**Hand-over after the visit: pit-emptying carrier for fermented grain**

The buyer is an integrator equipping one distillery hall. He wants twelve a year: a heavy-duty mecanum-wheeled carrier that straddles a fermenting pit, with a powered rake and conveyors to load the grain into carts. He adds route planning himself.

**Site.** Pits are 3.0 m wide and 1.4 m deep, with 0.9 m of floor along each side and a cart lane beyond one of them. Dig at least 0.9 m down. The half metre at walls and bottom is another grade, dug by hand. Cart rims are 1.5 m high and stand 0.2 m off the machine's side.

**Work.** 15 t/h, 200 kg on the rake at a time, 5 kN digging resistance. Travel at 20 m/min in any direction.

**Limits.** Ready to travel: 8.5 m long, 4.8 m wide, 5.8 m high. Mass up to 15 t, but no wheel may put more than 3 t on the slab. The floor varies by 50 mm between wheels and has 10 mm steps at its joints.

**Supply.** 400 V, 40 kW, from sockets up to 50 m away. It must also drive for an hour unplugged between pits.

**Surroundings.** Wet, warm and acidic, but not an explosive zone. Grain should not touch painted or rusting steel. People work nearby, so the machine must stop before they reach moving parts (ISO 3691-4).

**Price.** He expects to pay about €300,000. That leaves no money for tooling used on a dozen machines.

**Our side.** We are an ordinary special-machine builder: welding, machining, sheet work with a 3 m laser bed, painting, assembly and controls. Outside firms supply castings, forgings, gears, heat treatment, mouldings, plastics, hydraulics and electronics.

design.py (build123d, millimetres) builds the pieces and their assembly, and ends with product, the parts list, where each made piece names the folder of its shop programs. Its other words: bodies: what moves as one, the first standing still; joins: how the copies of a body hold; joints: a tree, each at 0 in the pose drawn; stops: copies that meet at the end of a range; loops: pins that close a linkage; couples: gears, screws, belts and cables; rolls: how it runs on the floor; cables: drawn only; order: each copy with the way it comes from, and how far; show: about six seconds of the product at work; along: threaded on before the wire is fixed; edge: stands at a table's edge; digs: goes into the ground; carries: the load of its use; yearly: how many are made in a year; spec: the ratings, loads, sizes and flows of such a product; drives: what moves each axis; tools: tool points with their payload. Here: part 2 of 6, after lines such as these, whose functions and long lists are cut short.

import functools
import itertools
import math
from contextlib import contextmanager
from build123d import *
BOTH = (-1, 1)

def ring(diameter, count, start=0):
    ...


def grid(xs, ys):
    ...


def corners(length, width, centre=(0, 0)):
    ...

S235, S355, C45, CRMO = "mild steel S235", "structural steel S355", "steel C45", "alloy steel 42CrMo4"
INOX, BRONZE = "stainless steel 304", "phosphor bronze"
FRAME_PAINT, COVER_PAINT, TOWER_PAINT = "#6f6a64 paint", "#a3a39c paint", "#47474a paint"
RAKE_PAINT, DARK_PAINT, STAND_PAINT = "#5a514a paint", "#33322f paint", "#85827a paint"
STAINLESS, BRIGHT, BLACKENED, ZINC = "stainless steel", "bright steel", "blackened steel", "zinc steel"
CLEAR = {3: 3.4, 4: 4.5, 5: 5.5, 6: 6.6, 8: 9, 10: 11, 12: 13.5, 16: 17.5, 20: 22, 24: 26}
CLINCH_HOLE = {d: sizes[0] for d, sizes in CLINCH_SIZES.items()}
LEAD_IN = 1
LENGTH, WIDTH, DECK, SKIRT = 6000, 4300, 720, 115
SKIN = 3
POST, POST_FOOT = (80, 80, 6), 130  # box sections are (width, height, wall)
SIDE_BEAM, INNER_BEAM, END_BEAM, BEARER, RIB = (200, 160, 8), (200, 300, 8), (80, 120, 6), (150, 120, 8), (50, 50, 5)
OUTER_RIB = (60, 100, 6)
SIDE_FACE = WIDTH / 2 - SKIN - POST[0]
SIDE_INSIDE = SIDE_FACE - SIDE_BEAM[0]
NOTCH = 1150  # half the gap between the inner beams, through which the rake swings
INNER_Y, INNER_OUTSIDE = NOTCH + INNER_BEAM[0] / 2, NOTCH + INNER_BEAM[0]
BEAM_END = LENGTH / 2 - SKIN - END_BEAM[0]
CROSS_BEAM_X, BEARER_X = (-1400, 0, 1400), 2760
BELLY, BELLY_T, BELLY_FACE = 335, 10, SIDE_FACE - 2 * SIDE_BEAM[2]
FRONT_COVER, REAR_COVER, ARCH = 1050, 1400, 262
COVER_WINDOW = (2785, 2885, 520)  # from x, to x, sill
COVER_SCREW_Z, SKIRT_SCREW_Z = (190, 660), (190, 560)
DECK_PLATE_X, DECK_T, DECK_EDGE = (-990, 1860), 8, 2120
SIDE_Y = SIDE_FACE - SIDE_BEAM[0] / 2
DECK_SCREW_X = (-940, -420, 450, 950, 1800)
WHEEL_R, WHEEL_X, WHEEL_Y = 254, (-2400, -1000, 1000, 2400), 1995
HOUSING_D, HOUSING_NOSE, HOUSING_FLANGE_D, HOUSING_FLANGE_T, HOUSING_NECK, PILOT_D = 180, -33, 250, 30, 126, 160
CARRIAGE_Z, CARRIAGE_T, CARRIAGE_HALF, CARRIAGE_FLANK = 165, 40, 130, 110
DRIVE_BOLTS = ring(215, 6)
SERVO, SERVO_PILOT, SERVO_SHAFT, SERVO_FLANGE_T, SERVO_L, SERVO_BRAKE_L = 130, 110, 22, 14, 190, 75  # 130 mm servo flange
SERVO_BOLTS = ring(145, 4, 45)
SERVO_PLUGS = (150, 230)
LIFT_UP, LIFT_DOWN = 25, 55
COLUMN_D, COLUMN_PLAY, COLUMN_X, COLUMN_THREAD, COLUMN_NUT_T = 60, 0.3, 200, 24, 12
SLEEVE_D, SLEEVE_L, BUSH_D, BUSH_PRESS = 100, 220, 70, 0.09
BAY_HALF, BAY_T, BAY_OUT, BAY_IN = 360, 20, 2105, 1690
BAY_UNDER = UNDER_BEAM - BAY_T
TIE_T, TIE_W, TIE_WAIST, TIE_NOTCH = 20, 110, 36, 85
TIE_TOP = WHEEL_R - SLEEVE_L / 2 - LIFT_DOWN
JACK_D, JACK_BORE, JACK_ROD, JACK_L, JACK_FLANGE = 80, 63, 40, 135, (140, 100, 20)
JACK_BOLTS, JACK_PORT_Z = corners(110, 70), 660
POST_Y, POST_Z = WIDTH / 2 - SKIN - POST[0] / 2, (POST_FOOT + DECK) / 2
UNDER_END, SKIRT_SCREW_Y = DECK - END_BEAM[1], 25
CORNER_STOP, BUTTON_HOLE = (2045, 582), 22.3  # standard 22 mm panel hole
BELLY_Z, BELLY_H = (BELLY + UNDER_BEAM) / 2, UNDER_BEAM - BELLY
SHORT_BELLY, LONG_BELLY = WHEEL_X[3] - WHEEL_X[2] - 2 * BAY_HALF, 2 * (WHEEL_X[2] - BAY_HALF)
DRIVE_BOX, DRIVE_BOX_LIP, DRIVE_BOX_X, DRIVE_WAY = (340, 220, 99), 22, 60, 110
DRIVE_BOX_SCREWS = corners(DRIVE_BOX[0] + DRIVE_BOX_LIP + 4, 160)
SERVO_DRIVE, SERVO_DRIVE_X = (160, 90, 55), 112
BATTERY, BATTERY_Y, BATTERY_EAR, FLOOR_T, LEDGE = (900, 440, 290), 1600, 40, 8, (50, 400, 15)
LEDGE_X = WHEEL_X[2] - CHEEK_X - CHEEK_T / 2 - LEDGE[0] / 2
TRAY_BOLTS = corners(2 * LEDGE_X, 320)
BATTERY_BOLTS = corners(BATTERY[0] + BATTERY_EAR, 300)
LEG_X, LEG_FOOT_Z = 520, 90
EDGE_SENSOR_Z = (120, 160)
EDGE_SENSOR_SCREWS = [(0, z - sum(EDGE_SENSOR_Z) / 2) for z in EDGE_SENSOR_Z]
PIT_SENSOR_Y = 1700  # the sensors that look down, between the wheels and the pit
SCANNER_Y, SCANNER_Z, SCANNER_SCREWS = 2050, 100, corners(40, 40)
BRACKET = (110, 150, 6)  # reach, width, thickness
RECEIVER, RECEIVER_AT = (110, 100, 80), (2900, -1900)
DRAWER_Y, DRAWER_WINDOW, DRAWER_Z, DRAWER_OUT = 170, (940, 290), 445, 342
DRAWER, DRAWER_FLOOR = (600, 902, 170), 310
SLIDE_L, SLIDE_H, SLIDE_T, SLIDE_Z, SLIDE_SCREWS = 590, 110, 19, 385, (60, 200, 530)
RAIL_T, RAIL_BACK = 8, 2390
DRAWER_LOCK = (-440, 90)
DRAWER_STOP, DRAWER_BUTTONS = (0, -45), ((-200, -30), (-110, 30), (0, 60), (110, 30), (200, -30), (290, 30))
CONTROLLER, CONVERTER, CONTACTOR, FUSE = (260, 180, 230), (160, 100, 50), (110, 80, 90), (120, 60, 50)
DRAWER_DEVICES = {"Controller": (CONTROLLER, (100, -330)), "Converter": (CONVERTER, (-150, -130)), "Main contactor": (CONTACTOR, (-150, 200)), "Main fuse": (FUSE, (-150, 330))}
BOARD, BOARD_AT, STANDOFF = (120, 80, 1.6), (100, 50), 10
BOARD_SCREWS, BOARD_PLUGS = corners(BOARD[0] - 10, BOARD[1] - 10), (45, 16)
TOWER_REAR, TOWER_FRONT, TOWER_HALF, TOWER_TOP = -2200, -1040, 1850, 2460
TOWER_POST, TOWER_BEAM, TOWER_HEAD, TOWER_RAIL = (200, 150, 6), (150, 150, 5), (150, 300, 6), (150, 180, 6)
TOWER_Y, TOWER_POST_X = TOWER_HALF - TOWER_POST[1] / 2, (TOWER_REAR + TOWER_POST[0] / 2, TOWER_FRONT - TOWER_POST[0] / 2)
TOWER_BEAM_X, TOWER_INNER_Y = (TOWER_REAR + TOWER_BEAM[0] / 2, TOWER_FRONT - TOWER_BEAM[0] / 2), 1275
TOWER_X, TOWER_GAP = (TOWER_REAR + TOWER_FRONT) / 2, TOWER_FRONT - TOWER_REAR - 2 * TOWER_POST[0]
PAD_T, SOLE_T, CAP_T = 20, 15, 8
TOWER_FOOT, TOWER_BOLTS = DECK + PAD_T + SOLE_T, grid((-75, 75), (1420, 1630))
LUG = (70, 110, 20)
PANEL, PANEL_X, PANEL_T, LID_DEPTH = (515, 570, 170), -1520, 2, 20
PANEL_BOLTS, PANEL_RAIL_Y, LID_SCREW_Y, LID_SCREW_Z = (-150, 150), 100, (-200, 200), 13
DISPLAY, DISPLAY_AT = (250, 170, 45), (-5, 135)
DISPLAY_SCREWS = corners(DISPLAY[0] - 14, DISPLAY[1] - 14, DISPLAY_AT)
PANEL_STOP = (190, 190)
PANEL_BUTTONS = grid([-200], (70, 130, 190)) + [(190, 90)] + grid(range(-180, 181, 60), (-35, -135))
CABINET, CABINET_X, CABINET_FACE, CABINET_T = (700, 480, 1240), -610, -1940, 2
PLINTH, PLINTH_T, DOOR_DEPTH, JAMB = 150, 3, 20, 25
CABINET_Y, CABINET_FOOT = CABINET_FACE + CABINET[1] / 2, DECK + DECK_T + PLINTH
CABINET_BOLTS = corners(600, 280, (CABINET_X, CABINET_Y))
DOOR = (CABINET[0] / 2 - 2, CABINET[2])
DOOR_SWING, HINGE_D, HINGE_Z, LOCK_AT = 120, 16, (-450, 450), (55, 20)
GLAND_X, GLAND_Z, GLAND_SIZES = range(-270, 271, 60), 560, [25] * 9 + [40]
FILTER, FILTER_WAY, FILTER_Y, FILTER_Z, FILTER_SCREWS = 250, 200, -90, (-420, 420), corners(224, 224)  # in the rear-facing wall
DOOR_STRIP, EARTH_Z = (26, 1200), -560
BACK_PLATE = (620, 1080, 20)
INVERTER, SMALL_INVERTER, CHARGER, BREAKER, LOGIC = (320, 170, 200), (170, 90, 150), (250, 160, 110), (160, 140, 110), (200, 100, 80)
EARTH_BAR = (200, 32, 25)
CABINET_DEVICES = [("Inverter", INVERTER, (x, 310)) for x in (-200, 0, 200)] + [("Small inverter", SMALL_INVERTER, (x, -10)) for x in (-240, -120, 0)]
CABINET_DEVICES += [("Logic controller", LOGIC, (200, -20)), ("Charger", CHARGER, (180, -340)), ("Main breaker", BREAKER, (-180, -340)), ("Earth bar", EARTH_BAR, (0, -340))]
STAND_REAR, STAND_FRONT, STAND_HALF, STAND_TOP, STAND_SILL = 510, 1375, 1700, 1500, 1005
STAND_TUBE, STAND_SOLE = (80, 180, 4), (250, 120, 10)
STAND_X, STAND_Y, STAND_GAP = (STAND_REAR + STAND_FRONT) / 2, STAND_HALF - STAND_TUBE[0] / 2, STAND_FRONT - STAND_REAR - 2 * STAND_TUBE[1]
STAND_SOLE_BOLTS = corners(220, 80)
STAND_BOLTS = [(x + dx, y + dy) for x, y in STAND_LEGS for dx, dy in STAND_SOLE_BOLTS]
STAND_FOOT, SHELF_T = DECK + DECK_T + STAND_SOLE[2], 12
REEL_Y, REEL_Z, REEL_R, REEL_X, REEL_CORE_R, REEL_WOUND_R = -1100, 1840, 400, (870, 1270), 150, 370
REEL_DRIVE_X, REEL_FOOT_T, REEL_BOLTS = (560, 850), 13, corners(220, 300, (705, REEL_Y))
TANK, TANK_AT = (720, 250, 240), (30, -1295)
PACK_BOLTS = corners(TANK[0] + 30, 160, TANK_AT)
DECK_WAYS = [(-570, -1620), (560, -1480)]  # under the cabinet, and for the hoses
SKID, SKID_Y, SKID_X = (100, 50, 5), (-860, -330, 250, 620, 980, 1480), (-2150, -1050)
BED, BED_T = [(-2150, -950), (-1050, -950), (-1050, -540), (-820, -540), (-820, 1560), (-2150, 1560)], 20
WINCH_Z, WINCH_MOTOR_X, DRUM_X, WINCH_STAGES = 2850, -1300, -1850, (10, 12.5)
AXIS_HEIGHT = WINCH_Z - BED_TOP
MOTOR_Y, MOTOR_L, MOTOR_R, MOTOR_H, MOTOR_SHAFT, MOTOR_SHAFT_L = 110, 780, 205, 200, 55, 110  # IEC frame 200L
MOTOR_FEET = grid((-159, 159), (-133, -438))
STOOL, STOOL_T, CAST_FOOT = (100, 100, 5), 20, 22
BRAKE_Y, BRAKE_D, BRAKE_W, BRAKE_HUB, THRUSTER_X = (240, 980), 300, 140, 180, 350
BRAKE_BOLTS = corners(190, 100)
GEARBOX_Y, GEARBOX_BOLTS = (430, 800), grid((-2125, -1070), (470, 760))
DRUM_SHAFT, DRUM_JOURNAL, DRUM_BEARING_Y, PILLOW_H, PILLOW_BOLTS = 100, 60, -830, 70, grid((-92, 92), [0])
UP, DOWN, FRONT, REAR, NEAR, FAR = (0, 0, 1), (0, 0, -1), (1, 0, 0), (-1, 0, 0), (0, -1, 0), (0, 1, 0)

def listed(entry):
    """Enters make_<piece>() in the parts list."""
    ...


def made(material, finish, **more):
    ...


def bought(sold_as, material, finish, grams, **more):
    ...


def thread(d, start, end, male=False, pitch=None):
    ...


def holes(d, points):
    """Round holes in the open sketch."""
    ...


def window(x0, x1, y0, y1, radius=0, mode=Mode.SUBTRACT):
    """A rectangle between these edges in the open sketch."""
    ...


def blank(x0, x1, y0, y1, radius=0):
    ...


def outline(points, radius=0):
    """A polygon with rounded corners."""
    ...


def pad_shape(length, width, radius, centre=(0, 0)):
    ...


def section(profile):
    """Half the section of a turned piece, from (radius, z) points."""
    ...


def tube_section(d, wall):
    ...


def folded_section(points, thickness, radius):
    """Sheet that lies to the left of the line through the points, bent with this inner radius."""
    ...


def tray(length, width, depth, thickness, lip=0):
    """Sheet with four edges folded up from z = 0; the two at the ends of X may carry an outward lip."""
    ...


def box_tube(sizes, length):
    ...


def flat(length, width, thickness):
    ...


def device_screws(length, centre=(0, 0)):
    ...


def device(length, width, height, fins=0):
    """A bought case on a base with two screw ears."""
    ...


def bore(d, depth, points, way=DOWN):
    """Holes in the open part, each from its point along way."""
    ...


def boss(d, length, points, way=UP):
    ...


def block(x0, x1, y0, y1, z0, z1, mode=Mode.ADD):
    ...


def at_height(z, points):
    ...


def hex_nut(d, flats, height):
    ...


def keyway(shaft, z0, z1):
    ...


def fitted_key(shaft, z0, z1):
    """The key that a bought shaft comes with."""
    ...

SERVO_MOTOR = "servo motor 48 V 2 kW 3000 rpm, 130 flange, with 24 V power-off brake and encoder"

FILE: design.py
@bought(SERVO_MOTOR, "aluminium", "black paint", 9500)
def make_servo_stator():
    with BuildPart() as motor:
        block(-SERVO / 2, SERVO / 2, -SERVO / 2, SERVO / 2, 0, SERVO_FLANGE_T)
        boss(SERVO_PILOT - 0.04, 5, [(0, 0, 0)], DOWN)
        with BuildSketch(Plane.XY.offset(SERVO_FLANGE_T)):
            RegularPolygon(SERVO / 2 - 4, 8, major_radius=False, rotation=22.5)
        extrude(amount=SERVO_L - SERVO_FLANGE_T)
        boss(SERVO_PILOT, SERVO_BRAKE_L, [(0, 0, SERVO_L)])  # brake and encoder
        boss(28, 75, [(0, 0, z) for z in SERVO_PLUGS], FAR)  # keyed sockets: power with brake, encoder
        revolve(section([(0, -5), (12.5, -5), (12.5, 25), (36, 25), (36, SERVO_L - 20), (12.5, SERVO_L - 20), (12.5, SERVO_L + 5), (46, SERVO_L + 5), (46, SERVO_L + 65), (0, SERVO_L + 65)]), Axis.Z, mode=Mode.SUBTRACT)
        bore(CLEAR[8], SERVO_FLANGE_T, at_height(SERVO_FLANGE_T, SERVO_BOLTS))
    return motor.part


@bought(SERVO_MOTOR, "steel", BRIGHT, 4000)
def make_servo_rotor():
    with BuildPart() as rotor:
        revolve(section([(0, -55), (SERVO_SHAFT / 2, -55), (SERVO_SHAFT / 2, -6), (12.45, -6), (12.45, 25.1), (35, 25.1), (35, SERVO_L - 20.1), (12.45, SERVO_L - 20.1), (12.45, SERVO_L + 15),
                         (42, SERVO_L + 15), (42, SERVO_L + 25), (6, SERVO_L + 25), (6, SERVO_L + 50), (24, SERVO_L + 50), (24, SERVO_L + 53), (0, SERVO_L + 53)]), Axis.Z)  # magnets, brake disc, code disc
        fitted_key(SERVO_SHAFT, -52, -14)
    return rotor.part


# ---- Suspension

ROD_THREAD_L = 25


@made(S355, DARK_PAINT)
def make_carriage():
    edge = COLUMN_X - SLEEVE_D / 2
    with BuildPart() as plate:
        extrude(outline([(-edge, -CARRIAGE_FLANK + 10), (-60, -CARRIAGE_FLANK), (60, -CARRIAGE_FLANK), (edge, -CARRIAGE_FLANK + 10), (edge, CARRIAGE_FLANK - 10), (60, CARRIAGE_HALF), (-60, CARRIAGE_HALF),
                         (-edge, CARRIAGE_FLANK - 10)]), CARRIAGE_T / 2, both=True)
        bore(PILOT_D, CARRIAGE_T, [(0, 0, CARRIAGE_T / 2)])
        bore(CLEAR[16], CARRIAGE_T, at_height(CARRIAGE_T / 2, DRIVE_BOLTS))
        bore(20, ROD_THREAD_L + 10, [(0, CARRIAGE_HALF, 0)], NEAR)
    return plate.part


@made(S355, DARK_PAINT)
def make_guide_sleeve():
    with BuildPart() as sleeve:
        extrude(tube_section(SLEEVE_D, (SLEEVE_D - BUSH_D) / 2), SLEEVE_L / 2, both=True)
        chamfer(sleeve.edges().filter_by(GeomType.CIRCLE), LEAD_IN)
    return sleeve.part


@made(BRONZE, "bronze")
def make_guide_bush():
    with BuildPart() as bush:
        extrude(tube_section(BUSH_D + BUSH_PRESS, (BUSH_D + BUSH_PRESS - COLUMN_D) / 2), SLEEVE_L / 2, both=True)
        chamfer(bush.edges().filter_by(GeomType.CIRCLE), LEAD_IN)
    return bush.part


COLUMN_L, COLUMN_TIP = BAY_UNDER - TIE_TOP + TIE_T, BAY_T + COLUMN_NUT_T + 4


@made(CRMO, BRIGHT, threads=[thread(COLUMN_THREAD, (0, 0, 5), (0, 0, COLUMN_TIP), male=True)])
def make_guide_column():
    r, tip = (COLUMN_D - COLUMN_PLAY) / 2, COLUMN_THREAD / 2
    with BuildPart() as column:
        revolve(section([(0, -COLUMN_L), (r - LEAD_IN, -COLUMN_L), (r, LEAD_IN - COLUMN_L), (r, -LEAD_IN), (r - LEAD_IN, 0), (tip - 2.2, 0), (tip - 2.2, 5), (tip, 5), (tip, COLUMN_TIP - 2), (tip - 2, COLUMN_TIP), (0, COLUMN_TIP)]), Axis.Z)
        bore(17, 22, [(0, 0, -COLUMN_L)], UP)
        with BuildSketch(Plane.XY.offset(-COLUMN_L)):
            RegularPolygon(8.55, 6, major_radius=False)  # for a 17 mm key
        extrude(amount=17, mode=Mode.SUBTRACT)
    return column.part


@listed({"bought": "ISO4035 M24"})
def make_column_nut():
    return hex_nut(COLUMN_THREAD, 36, COLUMN_NUT_T)


JACK = "flanged hydraulic cylinder 63/40 x 80, 160 bar"
JACK_REACH = BAY_UNDER - WHEEL_R - CARRIAGE_HALF
JACK_PISTON = 25


@bought(JACK, "steel", "black paint", 6500)
def make_jack_barrel():
    length, width, flange = JACK_FLANGE
    with BuildPart() as jack:
        block(-length / 2, length / 2, -width / 2, width / 2, -flange, 0)
        boss(JACK_D, JACK_L, [(0, 0, 0)])
        bore(JACK_BORE, LIFT_UP + LIFT_DOWN + JACK_PISTON, [(0, 0, 5)], UP)
        bore(JACK_ROD + 0.1, flange + 5, [(0, 0, 5)])
        bore(CLEAR[12], flange, at_height(0, JACK_BOLTS))
    return jack.part


@bought(JACK, "steel", "chrome", 2600, threads=[thread(20, (0, 0, -JACK_REACH), (0, 0, -JACK_REACH - ROD_THREAD_L), male=True)])
def make_jack_rod():
    piston = 5 + LIFT_DOWN
    with BuildPart() as rod:
        revolve(section([(0, -JACK_REACH - ROD_THREAD_L), (10, -JACK_REACH - ROD_THREAD_L), (10, -JACK_REACH), (JACK_ROD / 2, -JACK_REACH), (JACK_ROD / 2, piston), (JACK_BORE / 2 - 0.05, piston),
                         (JACK_BORE / 2 - 0.05, piston + JACK_PISTON), (0, piston + JACK_PISTON)]), Axis.Z)
    return rod.part


# ---- Ends, ribs and hangers of the frame

def end_beam(length, sensors):
    """With tapped holes underneath for the pit-edge sensors at these places along it."""
    with BuildPart() as beam:
        add(box_tube(END_BEAM, length))
        bore(5, END_BEAM[2], [(0, -END_BEAM[1] / 2, at + along) for at, (_, along) in grid(sensors, EDGE_SENSOR_SCREWS)], FAR)
    return beam.part

@made(S355, FRAME_PAINT)
def make_front_beam():
    return end_beam(2 * SIDE_FACE, (-PIT_SENSOR_Y, PIT_SENSOR_Y))


@made(S355, FRAME_PAINT)
def make_rear_beam():
    return end_beam(SIDE_FACE - NOTCH, [PIT_SENSOR_Y - (SIDE_FACE + NOTCH) / 2])


@made(S355, FRAME_PAINT)
def make_bearer():
    return box_tube(BEARER, 2 * NOTCH)


LONG_RIB_X = (CROSS_BEAM_X[2] + INNER_BEAM[0] / 2, BEARER_X - BEARER[0] / 2)
SHORT_RIB_X = (BEARER_X + BEARER[0] / 2, BEAM_END)


@made(S235, COVER_PAINT)
def make_outer_rib():
    return box_tube(OUTER_RIB, SIDE_INSIDE - INNER_OUTSIDE)


@made(S235, COVER_PAINT)
def make_long_rib():
    return box_tube(RIB, LONG_RIB_X[1] - LONG_RIB_X[0])


@made(S235, COVER_PAINT)
def make_short_rib():
    return box_tube(RIB, SHORT_RIB_X[1] - SHORT_RIB_X[0])


@made(S235, FRAME_PAINT)
def make_post():
    width, _, wall = POST
    with BuildPart() as post:
        add(box_tube(POST, DECK - POST_FOOT))
        bore(6, wall, [(width / 2, 0, z - POST_Z) for z in COVER_SCREW_Z], REAR)
        bore(6, wall, [(0, width / 2, z - POST_Z) for z in COVER_SCREW_Z], NEAR)
    return post.part


SKIRT_POST_Z = (POST_FOOT + UNDER_END) / 2


@made(S355, FRAME_PAINT)
def make_skirt_post():
    with BuildPart() as post:
        add(box_tube(END_BEAM, UNDER_END - POST_FOOT))
        bore(6, END_BEAM[2], [(END_BEAM[0] / 2, i * SKIRT_SCREW_Y, z - SKIRT_POST_Z) for i, z in grid(BOTH, SKIRT_SCREW_Z)], REAR)
    return post.part


def belly_plate(length, box_x=None):
    with BuildPart() as plate:
        with BuildSketch():
            Rectangle(length, BELLY_H)
            if box_x is not None:
                holes(DRIVE_WAY, [(box_x, 0)])
                holes(6, [(box_x + x, y) for x, y in DRIVE_BOX_SCREWS])
                holes(5, [(box_x + i * SERVO_DRIVE_X, y) for i in BOTH for y, _ in device_screws(SERVO_DRIVE[0])])
        extrude(amount=BELLY_T / 2, both=True)
    return plate.part


@made(S355, FRAME_PAINT)
def make_front_belly_plate():
    return belly_plate(SHORT_BELLY, 0)


@made(S355, FRAME_PAINT)
def make_middle_belly_plate():
    return belly_plate(LONG_BELLY, DRIVE_BOX_X)


@made(S355, FRAME_PAINT)
def make_rear_belly_plate():
    return belly_plate(SHORT_BELLY)


@made(S235, FRAME_PAINT)
def make_battery_tray():
    with BuildPart() as plate:
        with BuildSketch():
            RectangleRounded(2 * LEDGE_X + LEDGE[0] - 10, BATTERY[1] + 20, 8)
            holes(8, BATTERY_BOLTS)
            holes(CLEAR[12], TRAY_BOLTS)
        extrude(amount=FLOOR_T / 2, both=True)
    return plate.part


@made(S235, FRAME_PAINT)
def make_battery_ledge():
    with BuildPart() as ledge:
        with BuildSketch():
            Rectangle(*LEDGE[:2])
            holes(12, [(0, y) for x, y in TRAY_BOLTS if x > 0])
        extrude(amount=LEDGE[2] / 2, both=True)
    return ledge.part


def grommet(panel):
    r = DRIVE_WAY / 2
    with BuildPart() as ring_of_rubber:
        revolve(section([(r - 4, 3), (r + 6, 3), (r + 6, 0), (r, 0), (r, -panel), (r + 0.8, -panel), (r - 1, -panel - 3), (r - 4, -panel - 3)]), Axis.Z)
    return ring_of_rubber.part


@bought("rubber grommet for a 110 mm hole, 10 mm panel", "rubber NBR", "black rubber", 35)
def make_belly_grommet():
    return grommet(BELLY_T)


@bought("rubber grommet for a 110 mm hole, 8 mm panel", "rubber NBR", "black rubber", 32)
def make_deck_grommet():
    return grommet(DECK_T)


@bought("rubber grommet for a 110 mm hole, 11 mm panel", "rubber NBR", "black rubber", 37)
def make_plinth_grommet():
    return grommet(DECK_T + PLINTH_T)


@made(S235, FRAME_PAINT)
def make_sensor_leg():
    with BuildPart() as leg:
        add(box_tube(RIB, DECK - LEG_FOOT_Z))
        bore(5, RIB[2], [(0, RIB[1] / 2, z - (DECK + LEG_FOOT_Z) / 2) for z in EDGE_SENSOR_Z], NEAR)
    return leg.part


@made(S235, COVER_PAINT)
def make_receiver_plate():
    with BuildPart() as plate:
        with BuildSketch():
            RectangleRounded(RECEIVER[0] + 50, RECEIVER[1] + 10, 5)
            holes(5, device_screws(RECEIVER[0]))
        extrude(amount=DECK_T / 2, both=True)
    return plate.part


SLIDE_X = LENGTH / 2 - DRAWER[0] + 5  # the slide's rear end


@made(S235, FRAME_PAINT)
def make_drawer_rail():
    with BuildPart() as plate:
        with BuildSketch():
            add(outline([(RAIL_BACK, DRAWER_FLOOR), (LENGTH / 2 - SKIN, DRAWER_FLOOR), (LENGTH / 2 - SKIN, UNDER_END), (LONG_RIB_X[1] - 30, UNDER_END), (RAIL_BACK, SLIDE_Z + SLIDE_H / 2)]))
            holes(CLEAR[6], [(SLIDE_X + x, SLIDE_Z) for x in SLIDE_SCREWS])
            window(LENGTH / 2 - 29, LENGTH / 2 - 20.5, DRAWER_Z + DRAWER_LOCK[1] - 45, DRAWER_Z + DRAWER_LOCK[1] + 15, 2)  # for the lock's tongue
        extrude(amount=RAIL_T / 2, both=True)
    return plate.part


# ---- Deck and covers

def deck_plate(more_screws=(), small_screws=(), ways=()):
    """The near one as seen from above."""
    with BuildPart() as plate:
        with BuildSketch():
            blank(*DECK_PLATE_X, -DECK_EDGE, -NOTCH, 5)
            holes(CLEAR[8], grid(DECK_SCREW_X, (-INNER_Y, -SIDE_Y)))
            holes(8, [(x, y) for x, y in STAND_BOLTS if y < 0] + list(more_screws))
            if ways:
                holes(6, small_screws)
                holes(DRIVE_WAY, ways)
        extrude(amount=DECK_T / 2, both=True)
    return plate.part


@made(S235, FRAME_PAINT)
def make_near_deck_plate():
    return deck_plate(CABINET_BOLTS, PACK_BOLTS, DECK_WAYS)


@made(S235, FRAME_PAINT)
def make_far_deck_plate():
    return deck_plate()


def corner_cover(length, hand, inspection=False):
    """X runs from the return flange to the corner; hand is the side of Y to which the flange turns."""
    path = [(0, SKIN + POST[0]), (0, 0), (length, 0)]
    arch_x = length - LENGTH / 2 + WHEEL_X[3]
    with BuildPart() as cover:
        extrude(Plane.XY.offset(SKIRT) * folded_section(path, SKIN, 1.5 * SKIN), DECK - SKIRT, dir=UP)
        with BuildSketch(Plane.XZ):
            with Locations((arch_x, 0)):
                SlotCenterToCenter(2 * WHEEL_R, 2 * ARCH, rotation=90)
            with Locations(*grid((SKIN + POST[0] / 2, length - SKIN - POST[0] / 2), COVER_SCREW_Z)):
                Circle(CLEAR[6] / 2)
            if inspection:
                blank(*(length - LENGTH / 2 + x for x in COVER_WINDOW[:2]), COVER_WINDOW[2], DECK - 15, 8)
        extrude(amount=SKIN, both=True, mode=Mode.SUBTRACT)
        bore(CLEAR[6], SKIN, [(0, SKIN + POST[0] / 2, z) for z in COVER_SCREW_Z], FRONT)
        if hand < 0:
            mirror(about=Plane.XZ, mode=Mode.REPLACE)
    return cover.part


@made(S235, COVER_PAINT)
def make_near_front_cover():
    return corner_cover(FRONT_COVER, 1, inspection=True)


@made(S235, COVER_PAINT)
def make_far_front_cover():
    return corner_cover(FRONT_COVER, -1)


@made(S235, COVER_PAINT)
def make_near_rear_cover():
    return corner_cover(REAR_COVER, -1)


@made(S235, COVER_PAINT)
def make_far_rear_cover():
    return corner_cover(REAR_COVER, 1)


# The front is three sheets, as the laser takes 3 m
END_SKIRT_SCREWS = grid([POST_Y], COVER_SCREW_Z) + grid([INNER_Y + SKIRT_SCREW_Y], SKIRT_SCREW_Z)
FRONT_SKIRT_SCREWS = grid((SKIRT_SCREW_Y - INNER_Y, INNER_Y - SKIRT_SCREW_Y), SKIRT_SCREW_Z)


@made(S235, COVER_PAINT)
def make_end_skirt():
    with BuildPart() as skirt:
        with BuildSketch():
            blank(INNER_Y + 0.5, WIDTH / 2 - SKIN - 0.5, SKIRT, DECK)
            holes(CLEAR[6], END_SKIRT_SCREWS)
            holes(BUTTON_HOLE, [CORNER_STOP])
        extrude(amount=SKIN / 2, both=True)
    return skirt.part


@made(S235, COVER_PAINT)
def make_front_skirt():
    with BuildPart() as skirt:
        with BuildSketch():
            blank(0.5 - INNER_Y, INNER_Y - 0.5, SKIRT, DECK)
            holes(CLEAR[6], FRONT_SKIRT_SCREWS)
            with Locations((DRAWER_Y, DRAWER_Z)):
                RectangleRounded(*DRAWER_WINDOW, 3, mode=Mode.SUBTRACT)
        extrude(amount=SKIN / 2, both=True)
    return skirt.part


@made("steel DC01", "#b4b0a2 paint")
def make_drive_box():
    with BuildPart() as box:
        add(tray(*DRIVE_BOX, 2, DRIVE_BOX_LIP + 4))
        bore(CLEAR[6], 2, at_height(DRIVE_BOX[2], DRIVE_BOX_SCREWS))
    return box.part


@made(S355, FRAME_PAINT)
def make_scanner_bracket():
    """An angle, welded under the corner post."""
    reach, width, thickness = BRACKET
    with BuildPart() as bracket:
        extrude(Plane.XZ * folded_section([(-POST[0] / 2, POST_FOOT), (-POST[0] / 2, SCANNER_Z - thickness), (reach, SCANNER_Z - thickness)], thickness, 1.25 * thickness), width / 2, both=True)
        bore(CLEAR[5], thickness, at_height(SCANNER_Z, [(reach / 2 + x, y) for x, y in SCANNER_SCREWS]))
    return bracket.part


# ---- Control drawer

DRAWER_DEVICE_SCREWS = [p for size, centre in DRAWER_DEVICES.values() for p in device_screws(size[0], centre)]
STANDOFFS = [(BOARD_AT[0] + x, BOARD_AT[1] + y) for x, y in BOARD_SCREWS]


@made(S235, COVER_PAINT)
def make_drawer():
    length, width, _ = DRAWER
    with BuildPart() as drawer:
        add(tray(*DRAWER, SKIN))
        bore(CLINCH_HOLE[5], SKIN, at_height(SKIN, DRAWER_DEVICE_SCREWS))
        bore(3, SKIN, at_height(SKIN, STANDOFFS))
        bore(CLEAR[6], width, [(5 - length / 2 + x, -width / 2, SLIDE_Z - DRAWER_FLOOR) for x in SLIDE_SCREWS], FAR)
        block(length / 2 - SKIN, length / 2, -350, 350, 45, DRAWER[2], Mode.SUBTRACT)  # room for the contact blocks
    return drawer.part


@made(S235, COVER_PAINT)
def make_drawer_front():
    with BuildPart() as plate:
        with BuildSketch():
            RectangleRounded(DRAWER_WINDOW[0] + 30, DRAWER_WINDOW[1] + 10, 5)
            holes(BUTTON_HOLE, [DRAWER_STOP, DRAWER_LOCK, *DRAWER_BUTTONS])
        extrude(amount=SKIN / 2, both=True)
    return plate.part


SLIDE = "heavy telescopic rail 590 long, 342 travel, 150 kg"
SLIDE_LUG = 12


@bought(SLIDE, "steel", ZINC, 3200, threads=[thread(6, (x, 0, 0), (x, 0, 7)) for x in SLIDE_SCREWS])
def make_outer_slide():
    with BuildPart() as rail:
        block(0, SLIDE_L, -SLIDE_H / 2, SLIDE_H / 2, 0, SLIDE_T - 1)
        block(0, SLIDE_L, 10 - SLIDE_H / 2, SLIDE_H / 2 - 10, 7, SLIDE_T - 4, Mode.SUBTRACT)
        block(0, SLIDE_L, 16 - SLIDE_H / 2, SLIDE_H / 2 - 16, 7, SLIDE_T, Mode.SUBTRACT)
        block(0, DRAWER_OUT + SLIDE_LUG, 16, 26, 4, 7, Mode.SUBTRACT)  # the stop lug runs here
        bore(6, 7, [(x, 0, 7) for x in SLIDE_SCREWS])
    return rail.part


@bought(SLIDE, "steel", ZINC, 2600, threads=[thread(6, (x, 0, SLIDE_T), (x, 0, 8)) for x in SLIDE_SCREWS])
def make_inner_slide():
    with BuildPart() as rail:
        block(0, SLIDE_L, 10.1 - SLIDE_H / 2, SLIDE_H / 2 - 10.1, 7.1, SLIDE_T - 4.1)
        block(0, SLIDE_L, 17 - SLIDE_H / 2, SLIDE_H / 2 - 17, 7.1, SLIDE_T)
        block(0, SLIDE_LUG, 17, 25, 4.5, 7.1)
        bore(6, SLIDE_T, [(x, 0, SLIDE_T) for x in SLIDE_SCREWS])
    return rail.part


# ---- Electrical units of the chassis

def operator_stem():
    boss(22, 14, [(0, 0, 0)], DOWN)
    boss(30, 8, [(0, 0, 0)])


STEM_THREAD = [thread(22, (0, 0, -0.5), (0, 0, -14), male=True, pitch=1.5)]


@bought("latching mushroom operator, 60 mm head, for a 22 mm hole", "PA6", "#c8203c plastic", 45, threads=STEM_THREAD)
def make_stop_button():
    with BuildPart() as button:
        operator_stem()
        boss(18, 10, [(0, 0, 8)])
        boss(60, 18, [(0, 0, 18)])
        fillet(button.edges().group_by(Axis.Z)[-1], 12)
    return button.part


@bought("flush push-button operator for a 22 mm hole", "PA6", "#2b2b2b plastic", 18, threads=STEM_THREAD)
def make_push_button():
    with BuildPart() as button:
        operator_stem()
        boss(23, 4, [(0, 0, 8)])
    return button.part


@bought("two-pole contact block 24 V 6 A with M22 fixing ring", "PA6", "grey plastic", 32, threads=[thread(22, (0, 0, 0), (0, 0, -13), pitch=1.5)])
def make_contact_block():
    with BuildPart() as contacts:
        boss(30, 16, [(0, 0, 0)], DOWN)
        block(-15, 15, -15, 15, -46, -16)
        bore(22, 14, [(0, 0, 0)])
    return contacts.part


@bought("LiFePO4 battery 48 V 300 Ah with BMS, thermistors and a fuse for each socket", "steel", "black paint", 140000)
def make_battery():
    length, width, height = BATTERY
    with BuildPart() as battery:
        block(-length / 2, length / 2, -width / 2, width / 2, 0, height)
        fillet(battery.edges().filter_by(Axis.Z), 10)
        block(-length / 2 - BATTERY_EAR, length / 2 + BATTERY_EAR, -180, 180, 0, 4)
        bore(CLEAR[8], 4, at_height(4, BATTERY_BOLTS))
        block(length / 2, length / 2 + 25, -130, -30, 100, 160)  # keyed power socket
    return battery.part


@bought("servo drive 48 V, 50 A, 120 A peak, CAN, brake output, safe torque off", "aluminium", "black paint", 1100)
def make_servo_drive():
    return device(*SERVO_DRIVE, fins=7)


@bought("vehicle controller 24 V with CAN and safety inputs", "aluminium", "white paint", 4500)
def make_controller():
    return device(*CONTROLLER, fins=9)


@bought("DC converter 48 V to 24 V, 20 A, with input and output fuses", "aluminium", "aluminium", 900)
def make_converter():
    return device(*CONVERTER, fins=8)


@bought("DC contactor 48 V 500 A, 24 V coil", "PA6", "black plastic", 900)
def make_main_contactor():
    return device(*CONTACTOR)


@bought("fuse 500 A in a covered holder", "PA6", "grey plastic", 400)
def make_main_fuse():
    return device(*FUSE)


@made("FR4", "green")
def make_stop_loop_board():
    with BuildPart() as board:
        with BuildSketch():
            RectangleRounded(*BOARD[:2], 3)
            holes(3.2, BOARD_SCREWS)
        extrude(amount=BOARD[2])
    return board.part


@bought("brass pillar M3 x 10, male and female", "brass", "brass", 2, threads=[thread(3, (0, 0, 0), (0, 0, -5), male=True), thread(3, (0, 0, STANDOFF), (0, 0, 3))])
def make_board_pillar():
    with BuildPart() as pillar:
        with BuildSketch():
            RegularPolygon(2.75, 6, major_radius=False)
        extrude(amount=STANDOFF)
        boss(3, 5, [(0, 0, 0)], DOWN)
        bore(3, STANDOFF - 3, [(0, 0, STANDOFF)])
    return pillar.part


SCANNER = "safety laser scanner 270 degrees, 24 V 4 W"


@bought(SCANNER, "aluminium", "#3f93b5 paint", 300, threads=[thread(5, (x, y, 0), (x, y, 10)) for x, y in SCANNER_SCREWS])
def make_scanner_base():
    with BuildPart() as base:
        block(-35, 35, -35, 35, 0, 45)
        fillet(base.edges().filter_by(Axis.Z), 8)
        bore(5, 10, at_height(0, SCANNER_SCREWS), UP)
    return base.part


@bought(SCANNER, "PC", "black plastic", 100)
def make_scanner_hood():
    with BuildPart() as hood:
        revolve(section([(0, 45), (26, 45), (31, 85), (0, 88)]), Axis.Z)
    return hood.part


@bought("optical distance sensor 24 V, for the pit's edge", "PC-ABS", "#2a3d8f plastic", 120)
def make_edge_sensor():
    with BuildPart() as sensor:
        block(-20, 20, -32, 32, 0, 24)
        bore(CLEAR[5], 24, [(0, z - sum(EDGE_SENSOR_Z) / 2, 24) for z in EDGE_SENSOR_Z])
    return sensor.part


TILT_SENSOR = (60, 50, 30)


@bought("two-channel safety inclinometer 24 V, CAN", "aluminium", "black paint", 250)
def make_inclinometer():
    return device(*TILT_SENSOR)


@bought("radio control receiver 24 V with aerial", "PC-ABS", "#9c1f33 plastic", 700)
def make_receiver():
    length, width, height = RECEIVER
    with BuildPart() as receiver:
        add(device(*RECEIVER))
        boss(12, 100, [(20 - length / 2, 20 - width / 2, height - 5)])
    return receiver.part


# ---- Tower

@made(S355, FRAME_PAINT)
def make_tower_pad():
    with BuildPart() as pad:
        with BuildSketch():
            blank(-125, 125, INNER_Y - 60, SIDE_Y, 10)
            holes(20, TOWER_BOLTS)
        extrude(amount=PAD_T / 2, both=True)
    return pad.part


@made(S355, TOWER_PAINT)
def make_tower_sole():
    with BuildPart() as sole:
        with BuildSketch():
            blank(-120, 120, TOWER_INNER_Y - 90, TOWER_HALF + 15, 10)
            holes(CLEAR[20], TOWER_BOLTS)
            holes(20, [(0, TOWER_INNER_Y), (0, TOWER_Y)])  # vents
        extrude(amount=SOLE_T / 2, both=True)
    return sole.part


@made(S355, TOWER_PAINT)
def make_tower_post():
    return box_tube(TOWER_POST, TOWER_TOP - CAP_T - TOWER_FOOT)


@made(S355, TOWER_PAINT)
def make_tower_inner_post():
    return box_tube(TOWER_BEAM, TOWER_TOP - TOWER_BEAM[1] - TOWER_FOOT)


@made(S355, TOWER_PAINT)
def make_tower_beam():
    return box_tube(TOWER_BEAM, 2 * (TOWER_HALF - TOWER_POST[1]))


@made(S355, TOWER_PAINT)
def make_tower_head():
    return box_tube(TOWER_HEAD, TOWER_GAP)


@made(S355, TOWER_PAINT)
def make_tower_rail():
    with BuildPart() as rail:
        add(box_tube(TOWER_RAIL, TOWER_GAP))
        bore(6, TOWER_RAIL[2], [(0, TOWER_RAIL[1] / 2, PANEL_X - TOWER_X + x) for x in PANEL_BOLTS], NEAR)
    return rail.part


@made(S355, TOWER_PAINT)
def make_panel_rail():
    with BuildPart() as rail:
        add(box_tube(OUTER_RIB, TOWER_GAP + TOWER_POST[0]))
        bore(6, OUTER_RIB[2], [(-OUTER_RIB[0] / 2, 0, PANEL_X - TOWER_X + x) for x in PANEL_BOLTS], FRONT)
    return rail.part


@made(S355, TOWER_PAINT)
def make_tower_cap():
    with BuildPart() as cap:
        with BuildSketch():
            RectangleRounded(*TOWER_POST[:2], 2 * TOWER_POST[2])
        extrude(amount=CAP_T / 2, both=True)
    return cap.part


@made(S355, TOWER_PAINT)
def make_lifting_lug():
    width, height, thickness = LUG
    with BuildPart() as lug:
        with BuildSketch():
            blank(-width / 2, width / 2, 0, height - width / 2)
            with Locations((0, height - width / 2)):
                Circle(width / 2)
                Circle(14, mode=Mode.SUBTRACT)
        extrude(amount=thickness / 2, both=True)
    return lug.part


# ---- Operator's panel

PANEL_PAINT = "#b9b8ae paint"
PANEL_WAY = (0, 200)
PANEL_SEAT = PANEL[2] - (TOWER_POST[1] / 2 + LID_DEPTH)  # from the box's back to the middle of the rail


@made("steel DC01", PANEL_PAINT)
def make_panel_box():
    width, height, depth = PANEL
    with BuildPart() as box:
        add(tray(*PANEL, PANEL_T))
        bore(CLEAR[6], PANEL_T, [(x, -height / 2, PANEL_SEAT) for x in PANEL_BOLTS], FAR)
        bore(CLEAR[6], PANEL_T, at_height(PANEL_T, grid(PANEL_BOLTS, [PANEL_RAIL_Y])))
        bore(CLINCH_HOLE[5], width, [(-width / 2, y, depth - LID_DEPTH + LID_SCREW_Z - PANEL_T) for y in LID_SCREW_Y], FRONT)
        bore(GLAND_SIZES[0] + 0.5, PANEL_T, at_height(PANEL_T, [PANEL_WAY]))
    return box.part


LID = (PANEL[0] + 2 * PANEL_T + 1, PANEL[1] + 2 * PANEL_T + 1)


@made("steel DC01", PANEL_PAINT)
def make_panel_lid():
    """Its face is z = 0; as seen from outside, X runs to the left."""
    inside = lambda points: [(-x, y, PANEL_T) for x, y in points]
    with BuildPart() as lid:
        add(tray(*LID, LID_DEPTH + 5, PANEL_T))
        bore(BUTTON_HOLE, PANEL_T, inside([PANEL_STOP, *PANEL_BUTTONS]))
        bore(CLINCH_HOLE[4], PANEL_T, inside(DISPLAY_SCREWS))
        with Locations(*inside([DISPLAY_AT])):
            Box(DISPLAY[0] - 28, DISPLAY[1] - 28, 2 * PANEL_T, mode=Mode.SUBTRACT)
        bore(CLEAR[5], LID[0], [(-LID[0] / 2, y, LID_DEPTH - LID_SCREW_Z + PANEL_T + 5) for y in LID_SCREW_Y], FRONT)
    return lid.part


DISPLAY_UNIT = "touch panel 10 inch, 24 V 10 W"


@bought(DISPLAY_UNIT, "PC-ABS", "#55565a plastic", 900)
def make_display_case():
    width, height, depth = DISPLAY
    with BuildPart() as case:
        block(-width / 2, width / 2, -height / 2, height / 2, 0, 6)
        fillet(case.edges().filter_by(Axis.Z), 5)
        block(15 - width / 2, width / 2 - 15, 15 - height / 2, height / 2 - 15, -depth, 0)
        block(20 - width / 2, width / 2 - 20, 20 - height / 2, height / 2 - 20, 3, 6, Mode.SUBTRACT)
        bore(CLEAR[4], 6, at_height(6, corners(width - 14, height - 14)))
    return case.part


@bought(DISPLAY_UNIT, "PET", "#d5d8d2 plastic", 100)
def make_display_screen():
    with BuildPart() as screen:
        block(21 - DISPLAY[0] / 2, DISPLAY[0] / 2 - 21, 21 - DISPLAY[1] / 2, DISPLAY[1] / 2 - 21, 3, 5)
    return screen.part


def gland(d, flats, way):
    with BuildPart() as body:
        add(hex_nut(way, flats, 18))
        boss(flats - 4, 10, [(0, 0, 18)])
        boss(d, 10, [(0, 0, 0)], DOWN)
        bore(way, 38, [(0, 0, 28)])
    return body.part


@bought("cable gland M25 x 1.5, with a seal for its cable", "PA6", "grey plastic", 22, threads=[thread(25, (0, 0, -0.5), (0, 0, -10), male=True, pitch=1.5)])
def make_gland():
    return gland(25, 33, 19)


@bought("gland lock nut M25 x 1.5", "PA6", "grey plastic", 4, threads=[thread(25, (0, 0, 0), (0, 0, 6), pitch=1.5)])
def make_gland_nut():
    return hex_nut(25, 32, 6)


@bought("cable gland M40 x 1.5, 22 to 32 mm", "PA6", "grey plastic", 60, threads=[thread(40, (0, 0, -0.5), (0, 0, -10), male=True, pitch=1.5)])
def make_mains_gland():
    return gland(40, 52, 32)


@bought("gland lock nut M40 x 1.5", "PA6", "grey plastic", 9, threads=[thread(40, (0, 0, 0), (0, 0, 7), pitch=1.5)])
def make_mains_gland_nut():
    return hex_nut(40, 50, 7)


# ---- Cabinet

@made(INOX, STAINLESS)
def make_plinth():
    with BuildPart() as plinth:
        add(tray(*CABINET[:2], PLINTH, PLINTH_T))
        bore(CLEAR[8], PLINTH_T, [(x - CABINET_X, y - CABINET_Y, PLINTH_T) for x, y in CABINET_BOLTS])
        bore(DRIVE_WAY, PLINTH_T, [(DECK_WAYS[0][0] - CABINET_X, DECK_WAYS[0][1] - CABINET_Y, PLINTH_T)])
    return plinth.part


@made(INOX, STAINLESS)
def make_cabinet_shell():
    x, y = CABINET[0] / 2, CABINET[1] / 2
    with BuildPart() as shell:
        extrude(folded_section([(x - JAMB, -y), (x, -y), (x, y), (-x, y), (-x, -y), (JAMB - x, -y)], CABINET_T, 1.5 * CABINET_T), CABINET[2] / 2 - CABINET_T, both=True)
        for at, size in zip(GLAND_X, GLAND_SIZES):
            bore(size + 0.5, CABINET_T, [(at, y, GLAND_Z)], NEAR)
        for z in FILTER_Z:
            block(-x, CABINET_T - x, FILTER_Y - FILTER_WAY / 2, FILTER_Y + FILTER_WAY / 2, z - FILTER_WAY / 2, z + FILTER_WAY / 2, Mode.SUBTRACT)
            bore(CLINCH_HOLE[5], CABINET_T, [(-x, FILTER_Y + dy, z + dz) for dy, dz in FILTER_SCREWS], FRONT)
    return shell.part


EYE_BOLTS = corners(CABINET[0] - 80, CABINET[1] - 80)


def cabinet_end(roof):
    with BuildPart() as plate:
        with BuildSketch():
            RectangleRounded(*CABINET[:2], 2.5 * CABINET_T)
            if roof:
                holes(CLEAR[10], EYE_BOLTS)
            else:
                RectangleRounded(CABINET[0] - 60, CABINET[1] - 60, 10, mode=Mode.SUBTRACT)
        extrude(amount=CABINET_T / 2, both=True)
    return plate.part


@made(INOX, STAINLESS)
def make_cabinet_roof():
    return cabinet_end(True)


@made(INOX, STAINLESS)
def make_cabinet_floor():
    return cabinet_end(False)


MULLION_W = 60


@made(INOX, STAINLESS)
def make_mullion():
    return flat(MULLION_W, CABINET[2] - 2 * CABINET_T, 4)


@made(INOX, STAINLESS)
def make_door_strip():
    """On the locked door, it holds the other one shut."""
    return flat(*DOOR_STRIP, CABINET_T)


BACK_PLATE_SCREWS = [(x + dx, y + dy) for _, size, (x, y) in CABINET_DEVICES for dy, dx in device_screws(size[0])]


@made(INOX, STAINLESS)
def make_back_plate():
    width, height, depth = BACK_PLATE
    with BuildPart() as plate:
        extrude(Plane.XZ * folded_section([(width / 2, -depth), (width / 2, 0), (-width / 2, 0), (-width / 2, -depth)], SKIN, 1.5 * SKIN), height / 2, both=True)
        bore(CLINCH_HOLE[5], SKIN, at_height(0, BACK_PLATE_SCREWS))
    return plate.part


def door(lock):
    with BuildPart() as leaf:
        add(tray(*DOOR, DOOR_DEPTH, CABINET_T))
        if lock:
            bore(BUTTON_HOLE, CABINET_T, [(DOOR[0] / 2 + 2 - LOCK_AT[0], LOCK_AT[1], CABINET_T)])
    return leaf.part


@made(INOX, STAINLESS)
def make_left_door():
    return door(False)


@made(INOX, STAINLESS)
def make_right_door():
    return door(True)


DOOR_HINGE = "weld-on stainless door hinge, 16 mm, with a stop at 120 degrees"
HINGE_OUT = 9  # its pin stands this far beside the cabinet, level with the jamb


def hinge_lug(start, size):
    with Locations(Pos(0, 0, -3) * Rot(0, 0, start)):
        Cylinder(HINGE_D / 2, 5.5, arc_size=size, align=None)


@bought(DOOR_HINGE, INOX, STAINLESS, 70)
def make_hinge_post():
    """Y points into the cabinet, X away from it."""
    with BuildPart() as hinge:
        boss(HINGE_D, 37, [(0, 0, -3)], DOWN)
        block(-HINGE_OUT, -4, 0, 25, -40, -3)
        hinge_lug(0, 120)
        boss(8, 43, [(0, 0, -3)])
        boss(12, 3, [(0, 0, 40)])
    return hinge.part


@bought(DOOR_HINGE, INOX, STAINLESS, 50)
def make_hinge_leaf():
    with BuildPart() as hinge:
        boss(HINGE_D, 37.4, [(0, 0, 2.5)])
        block(-HINGE_OUT, -4, 4 - DOOR_DEPTH, 0, 2.5, 39.9)
        hinge_lug(120, 120)
        bore(8.1, 50, [(0, 0, 45)])
    return hinge.part


LOCK = "quarter-turn cabinet lock with handle and escutcheon"

@bought(LOCK, "zinc", "#8a7a4a paint", 150, threads=[thread(22, (0, 0, -0.5), (0, 0, -12), male=True, pitch=1.5)])
def make_lock_body():
    with BuildPart() as body:
        block(-22, 22, -110, 40, 0, 8)
        fillet(body.edges().filter_by(Axis.Z), 8)
        boss(22, 24.4, [(0, 0, 0)], DOWN)
        bore(12.1, 33, [(0, 0, 8)])
        for x, y in ((-13, -26), (17, 13)):  # the handle's stops
            block(x - 4, x + 4, y - 4, y + 4, 8, 14)
    return body.part


@bought(LOCK, "zinc", "black paint", 110, threads=[thread(6, (0, 0, -24.5), (0, 0, -10))])
def make_lock_handle():
    with BuildPart() as handle:
        block(-9, 9, -95, 9, 8.1, 22)
        boss(12, 32.6, [(0, 0, 8.1)], DOWN)
        bore(6, 14.5, [(0, 0, -24.5)], UP)
    return handle.part


@bought("lock tongue 45 mm", INOX, STAINLESS, 25)
def make_lock_tongue():
    with BuildPart() as tongue:
        with BuildSketch():
            blank(-45, 10, -10, 10, 5)
            holes(CLEAR[6], [(0, 0)])
        extrude(amount=-4)
    return tongue.part


@bought("lock nut M22 x 1.5", "brass", "brass", 12, threads=[thread(22, (0, 0, 0), (0, 0, -5), pitch=1.5)])
def make_lock_nut():
    return hex_nut(22, 27, -5)


def filter_unit(depth):
    """A louvred frame outside the wall, with the mat's box behind it."""
    with BuildPart() as unit:
        extrude(pad_shape(FILTER, FILTER, 6), 6)
        block(1 - FILTER_WAY / 2, FILTER_WAY / 2 - 1, 1 - FILTER_WAY / 2, FILTER_WAY / 2 - 1, -depth, 0)
        bore(FILTER_WAY - 12, depth, [(0, 0, 0)])
        for y in range(-80, 81, 16):
            block(-85, 85, y - 4, y + 4, 0, 6, Mode.SUBTRACT)
        bore(CLEAR[5], 6, at_height(6, FILTER_SCREWS))
    return unit.part


@bought("cabinet filter fan 400 V 60 W, 300 m3/h", "ABS", "grey plastic", 1900)
def make_filter_fan():
    return filter_unit(110)


@bought("cabinet exit filter 250", "ABS", "grey plastic", 450)
def make_exit_filter():
    return filter_unit(25)


@bought("earthing bar, 14 ways", "brass", "brass", 450)
def make_earth_bar():
    return device(*EARTH_BAR)


@bought("weld-on earthing stud M6 with cable lug and nuts", INOX, STAINLESS, 14)
def make_earth_stud():
    with BuildPart() as stud:
        add(hex_nut(2, 14, 11))
        boss(6, 15, [(0, 0, 0)])
    return stud.part


@bought("lifting ring M10", INOX, STAINLESS, 110, threads=[thread(10, (0, 0, 0), (0, 0, -17), male=True)])
def make_lifting_ring():
    with BuildPart() as eye:
        boss(25, 8, [(0, 0, 0)])
        with Locations(Pos(0, 0, 26) * Rot(90, 0, 0)):
            Torus(17.5, 5)
        boss(10, 17, [(0, 0, 0)], DOWN)
    return eye.part


@bought("frequency inverter 400 V 15 kW with brake output and safe torque off", "PC-ABS", "#3a3d42 plastic", 7000)
def make_inverter():
    return device(*INVERTER, fins=9)


@bought("frequency inverter 400 V 4 kW with safe torque off", "PC-ABS", "#3a3d42 plastic", 1800)
def make_small_inverter():
    return device(*SMALL_INVERTER, fins=5)


@bought("logic controller 24 V with safety relay, CAN and valve outputs", "PC-ABS", "grey plastic", 900)
def make_logic_controller():
    return device(*LOGIC)


@bought("battery charger 400 V to 48 V, 100 A", "aluminium", "aluminium", 6000)
def make_charger():
    return device(*CHARGER, fins=9)


@bought("circuit breaker 400 V 100 A with earth-leakage trip, contactor and fused outgoing ways", "PA6", "white plastic", 3000)
def make_main_breaker():
    return device(*BREAKER)


# ---- Middle stand, cable reel and hydraulic pack

@made(S355, STAND_PAINT)
def make_stand_sole():
    with BuildPart() as sole:
        with BuildSketch():
            RectangleRounded(*STAND_SOLE[:2], 8)
            holes(CLEAR[8], STAND_SOLE_BOLTS)
            holes(12, [(0, 0)])  # vent
        extrude(amount=STAND_SOLE[2] / 2, both=True)
    return sole.part


@made(S355, STAND_PAINT)
def make_stand_leg():
    return box_tube(STAND_TUBE, STAND_TOP - STAND_FOOT)


@made(S355, STAND_PAINT)
def make_stand_rail():
    return box_tube(STAND_TUBE, STAND_GAP)


@made(S355, STAND_PAINT)
def make_stand_beam():
    return box_tube(STAND_TUBE, 2 * (STAND_HALF - STAND_TUBE[0]))


@made(S355, STAND_PAINT)
def make_stand_cap():
    with BuildPart() as cap:
        with BuildSketch():
            RectangleRounded(STAND_FRONT - STAND_REAR, STAND_TUBE[0], 2 * STAND_TUBE[2])
        extrude(amount=2, both=True)
    return cap.part


@made(S355, COVER_PAINT)
def make_reel_shelf():
    with BuildPart() as shelf:
        with BuildSketch():
            blank(STAND_REAR, STAND_FRONT, -STAND_HALF, REEL_Y + 330, 8)
            window(REEL_X[0] - 15, REEL_X[1] + 15, REEL_Y - 260, REEL_Y + 260, 20)
            holes(12, REEL_BOLTS)
        extrude(amount=SHELF_T / 2, both=True)
    return shelf.part


def wound(start, end, turns, inner_r, outer_r):
    """The half section of a coil as (place along it, radius), each turn a bevelled rib."""
    pitch = (end - start) / turns
    ribs = [(start + (k + along) * pitch, outer_r - drop * pitch) for k in range(turns) for along, drop in ((0, 0.3), (0.3, 0), (0.7, 0))]
    return [(start, inner_r), *ribs, (end, outer_r - 0.3 * pitch), (end, inner_r)]


REEL = "motor cable reel 800 mm with brake, slip rings and 60 m of 5 x 25 mm2 cable, 400 V 0.75 kW"
REEL_BASE = STAND_TOP + SHELF_T - REEL_Z


@bought(REEL, "steel", "#6d625a paint", 55000)
def make_reel_drive():
    """Gear case, torque motor and slip-ring box; X is the reel's axis."""
    x0, x1 = REEL_DRIVE_X
    with BuildPart() as drive:
        block(x0 + 110, x1, -120, 120, REEL_BASE, 330)
        fillet(drive.edges().group_by(Axis.Z)[-1], 25)
        block(x0, x1, -175, 175, REEL_BASE, REEL_BASE + REEL_FOOT_T)
        block(x0 - 130, x0 + 110, -110, 110, -200, 90)
        for z in range(-280, 0, 70):
            block(x0 + 125, x1 - 15, -135, 135, z, z + 15)
        bore(70.1, 150, [(x1, 0, 0)], REAR)
        bore(CLEAR[12], REEL_FOOT_T, [(x, y - REEL_Y, REEL_BASE + REEL_FOOT_T) for x, y in REEL_BOLTS])
    return drive.part


@bought(REEL, "steel", COVER_PAINT, 32000)
def make_reel_drum():
    with BuildPart() as drum:
        for x in (REEL_X[0], REEL_X[1] - 25):
            with BuildSketch(Plane.YZ.offset(x)):
                add(tube_section(2 * REEL_R, 25))
                Circle(REEL_CORE_R - 20)
                with PolarLocations(REEL_R / 2, 6, 30):
                    Rectangle(REEL_R - 20, 30)
            extrude(amount=25)
        boss(2 * REEL_CORE_R, REEL_X[1] - REEL_X[0], [(REEL_X[0], 0, 0)], FRONT)
        boss(70, REEL_X[0] - REEL_DRIVE_X[1] + 149.9, [(REEL_X[0], 0, 0)], REAR)
    return drum.part


@bought(REEL, "rubber", "#35312d rubber", 110000)
def make_reel_cable():
    with BuildPart() as coil:
        revolve(outline(wound(REEL_X[0] + 25, REEL_X[1] - 25, 9, REEL_CORE_R, REEL_WOUND_R)), Axis.X)
    return coil.part


VALVE_BLOCK = (250, 350, -125, 125, TANK[2], TANK[2] + 130)


@bought("hydraulic power pack 48 V 3 kW, 160 bar, 40 l, with relief valve, six spool valves and load-holding checks", "steel", "#7a5632 paint", 79000)
def make_power_pack():
    length, width, height = TANK
    with BuildPart() as unit:
        block(-length / 2, length / 2, -width / 2, width / 2, 0, height)
        fillet(unit.edges().filter_by(Axis.Z), 8)
        block(-length / 2 - 30, length / 2 + 30, -100, 100, 0, 5)
        block(*VALVE_BLOCK)
        boss(100, 180, [(300, 0, VALVE_BLOCK[5])])  # pump motor
        bore(CLEAR[6], 5, [(x - TANK_AT[0], y - TANK_AT[1], 5) for x, y in PACK_BOLTS])
    return unit.part


# ---- Winch

@made(S355, TOWER_PAINT)
def make_skid():
    return box_tube(SKID, SKID_X[1] - SKID_X[0])


@made(S355, COVER_PAINT)
def make_winch_bed():
    with BuildPart() as bed:
        with BuildSketch():
            add(outline(BED, 10))
            window(-2070, -1640, -720, 150, 40)
            window(-2070, -1130, 1100, 1400, 40)
            holes(16, GEARBOX_BOLTS + [(WINCH_MOTOR_X + dx, y + dy) for y in BRAKE_Y for dx, dy in BRAKE_BOLTS])
        extrude(amount=BED_T / 2, both=True)
    return bed.part


STOOL_PAINT, STOOL_L, MOTOR_FEET_Y = "#1f2a3f paint", 400, sum(y for _, y in MOTOR_FEET) / 4


@made(S355, STOOL_PAINT)
def make_stool_rail():
    return box_tube(STOOL, STOOL_L)


@made(S355, STOOL_PAINT)
def make_stool_top():
    with BuildPart() as top:
        with BuildSketch():
            RectangleRounded(440, STOOL_L, 8)
            holes(16, [(x, y - MOTOR_FEET_Y) for x, y in MOTOR_FEET])
        extrude(amount=STOOL_T / 2, both=True)
    return top.part


PEDESTAL_H = AXIS_HEIGHT - PILLOW_H - STOOL_T


@made(S355, STOOL_PAINT)
def make_bearing_post():
    return box_tube(STOOL, PEDESTAL_H)


@made(S355, STOOL_PAINT)
def make_bearing_pad():
    with BuildPart() as pad:
        with BuildSketch():
            RectangleRounded(250, 116, 8)
            holes(16, PILLOW_BOLTS)
        extrude(amount=STOOL_T / 2, both=True)
    return pad.part


WINCH_MOTOR = "crane duty induction motor 400 V 15 kW 730 rpm, frame 200L on feet, with thermistors"


@bought(WINCH_MOTOR, "cast iron", "#0f7a5f paint", 170000)
def make_winch_stator():
    """Z along the shaft from its shoulder, Y up."""
    core, cowl = MOTOR_R - 35, 230 - MOTOR_L
    with BuildPart() as motor:
        revolve(section([(0, 0), (70, 0), (core, -45), (core, cowl), (MOTOR_R, cowl), (MOTOR_R, 50 - MOTOR_L), (MOTOR_R - 15, 15 - MOTOR_L), (MOTOR_R - 50, -MOTOR_L), (0, -MOTOR_L)]), Axis.Z)
        with BuildSketch(Plane.XY.offset(-70)):
            with PolarLocations(MOTOR_R - 25, 25, -30, 250):
                Rectangle(40, 7)
        extrude(amount=cowl + 70)
        block(-90, 90, core - 10, MOTOR_R + 50, -330, -130)  # terminal box
        for side in BOTH:
            block(*sorted((side * 90, side * 195)), -MOTOR_H, CAST_FOOT - MOTOR_H, -475, -95)
            block(*sorted((side * 90, side * 120)), -MOTOR_H, -110, -475, -95)
        bore(18.5, CAST_FOOT, [(x, CAST_FOOT - MOTOR_H, z) for x, z in MOTOR_FEET], NEAR)
        revolve(section([(0, 0), (30.05, 0), (30.05, -80), (106, -80), (106, -500), (30.05, -500), (30.05, -560), (0, -560)]), Axis.Z, mode=Mode.SUBTRACT)
    return motor.part


@bought(WINCH_MOTOR, "steel", BRIGHT, 70000)
def make_winch_rotor():
    with BuildPart() as rotor:
        revolve(section([(0, MOTOR_SHAFT_L), (MOTOR_SHAFT / 2, MOTOR_SHAFT_L), (MOTOR_SHAFT / 2, 0), (30, 0), (30, -80.1), (105, -80.1), (105, -499.9), (30, -499.9), (30, -555), (0, -555)]), Axis.Z)
        fitted_key(MOTOR_SHAFT, 45, MOTOR_SHAFT_L - 5)
    return rotor.part


@made(C45, BLACKENED)
def make_brake_drum():
    r, hub, half = BRAKE_D / 2, 55, BRAKE_HUB / 2
    with BuildPart() as drum:
        revolve(section([(MOTOR_SHAFT / 2 + LEAD_IN, -half), (hub, -half), (hub, -BRAKE_W / 2), (r - 2, -BRAKE_W / 2), (r, 2 - BRAKE_W / 2), (r, BRAKE_W / 2 - 2), (r - 2, BRAKE_W / 2), (hub, BRAKE_W / 2), (hub, half),
                         (MOTOR_SHAFT / 2 + LEAD_IN, half), (MOTOR_SHAFT / 2, half - LEAD_IN), (MOTOR_SHAFT / 2, LEAD_IN - half)]), Axis.Z)
        keyway(MOTOR_SHAFT, -half, half)
        bore(40, BRAKE_W, at_height(BRAKE_W / 2, ring(200, 6, 30)))
        bore(10, hub, [(-hub, 0, half - 10)], FRONT)
    return drum.part


BRAKE = "spring-applied shoe brake 300 mm, 630 Nm, with 400 V electro-hydraulic thruster"
THRUSTER_FOOT, THRUSTER_TOP, LEVER_TOP = -175, 120, 330


@bought(BRAKE, "steel", "#1d1d1d paint", 48000)
def make_brake_frame():
    """X forward from the drum's axis, Y up."""
    r = BRAKE_D / 2
    with BuildPart() as frame:
        block(-260, THRUSTER_X + 90, -AXIS_HEIGHT, CAST_FOOT - AXIS_HEIGHT, -70, 70)
        with BuildSketch():
            Circle(r + 28)
            Rectangle(2 * r + 60, 170, mode=Mode.INTERSECT)
            Circle(r + 0.05, mode=Mode.SUBTRACT)
        extrude(amount=60, both=True)  # shoes
        for z in (-40, 28):
            with BuildSketch(Plane.XY.offset(z)):
                blank(-r - 60, -r - 15, 10 - AXIS_HEIGHT, 235)
                blank(r + 15, r + 65, 10 - AXIS_HEIGHT, 290)
                add(outline([(r + 15, 240), (r + 15, 295), (THRUSTER_X + 25, LEVER_TOP), (THRUSTER_X + 25, LEVER_TOP - 45)]))
            extrude(amount=12)
        boss(24, 80, [(-r - 38, 215, -40), (r + 40, 255, -40), (r + 40, 130, -40), (THRUSTER_X, LEVER_TOP - 25, -40)])
        boss(16, math.dist((-r - 38, 215), (r + 40, 255)), [(-r - 38, 215, 0)], (2 * r + 78, 40, 0))  # tie rod
        boss(50, 420, [(r + 90, 10 - AXIS_HEIGHT, 0)], FAR)  # spring tube
        block(THRUSTER_X - 30, THRUSTER_X + 30, 10 - AXIS_HEIGHT, THRUSTER_FOOT, -30, 30)
        bore(CLEAR[16], CAST_FOOT, [(x, CAST_FOOT - AXIS_HEIGHT, z) for x, z in BRAKE_BOLTS], NEAR)
    return frame.part
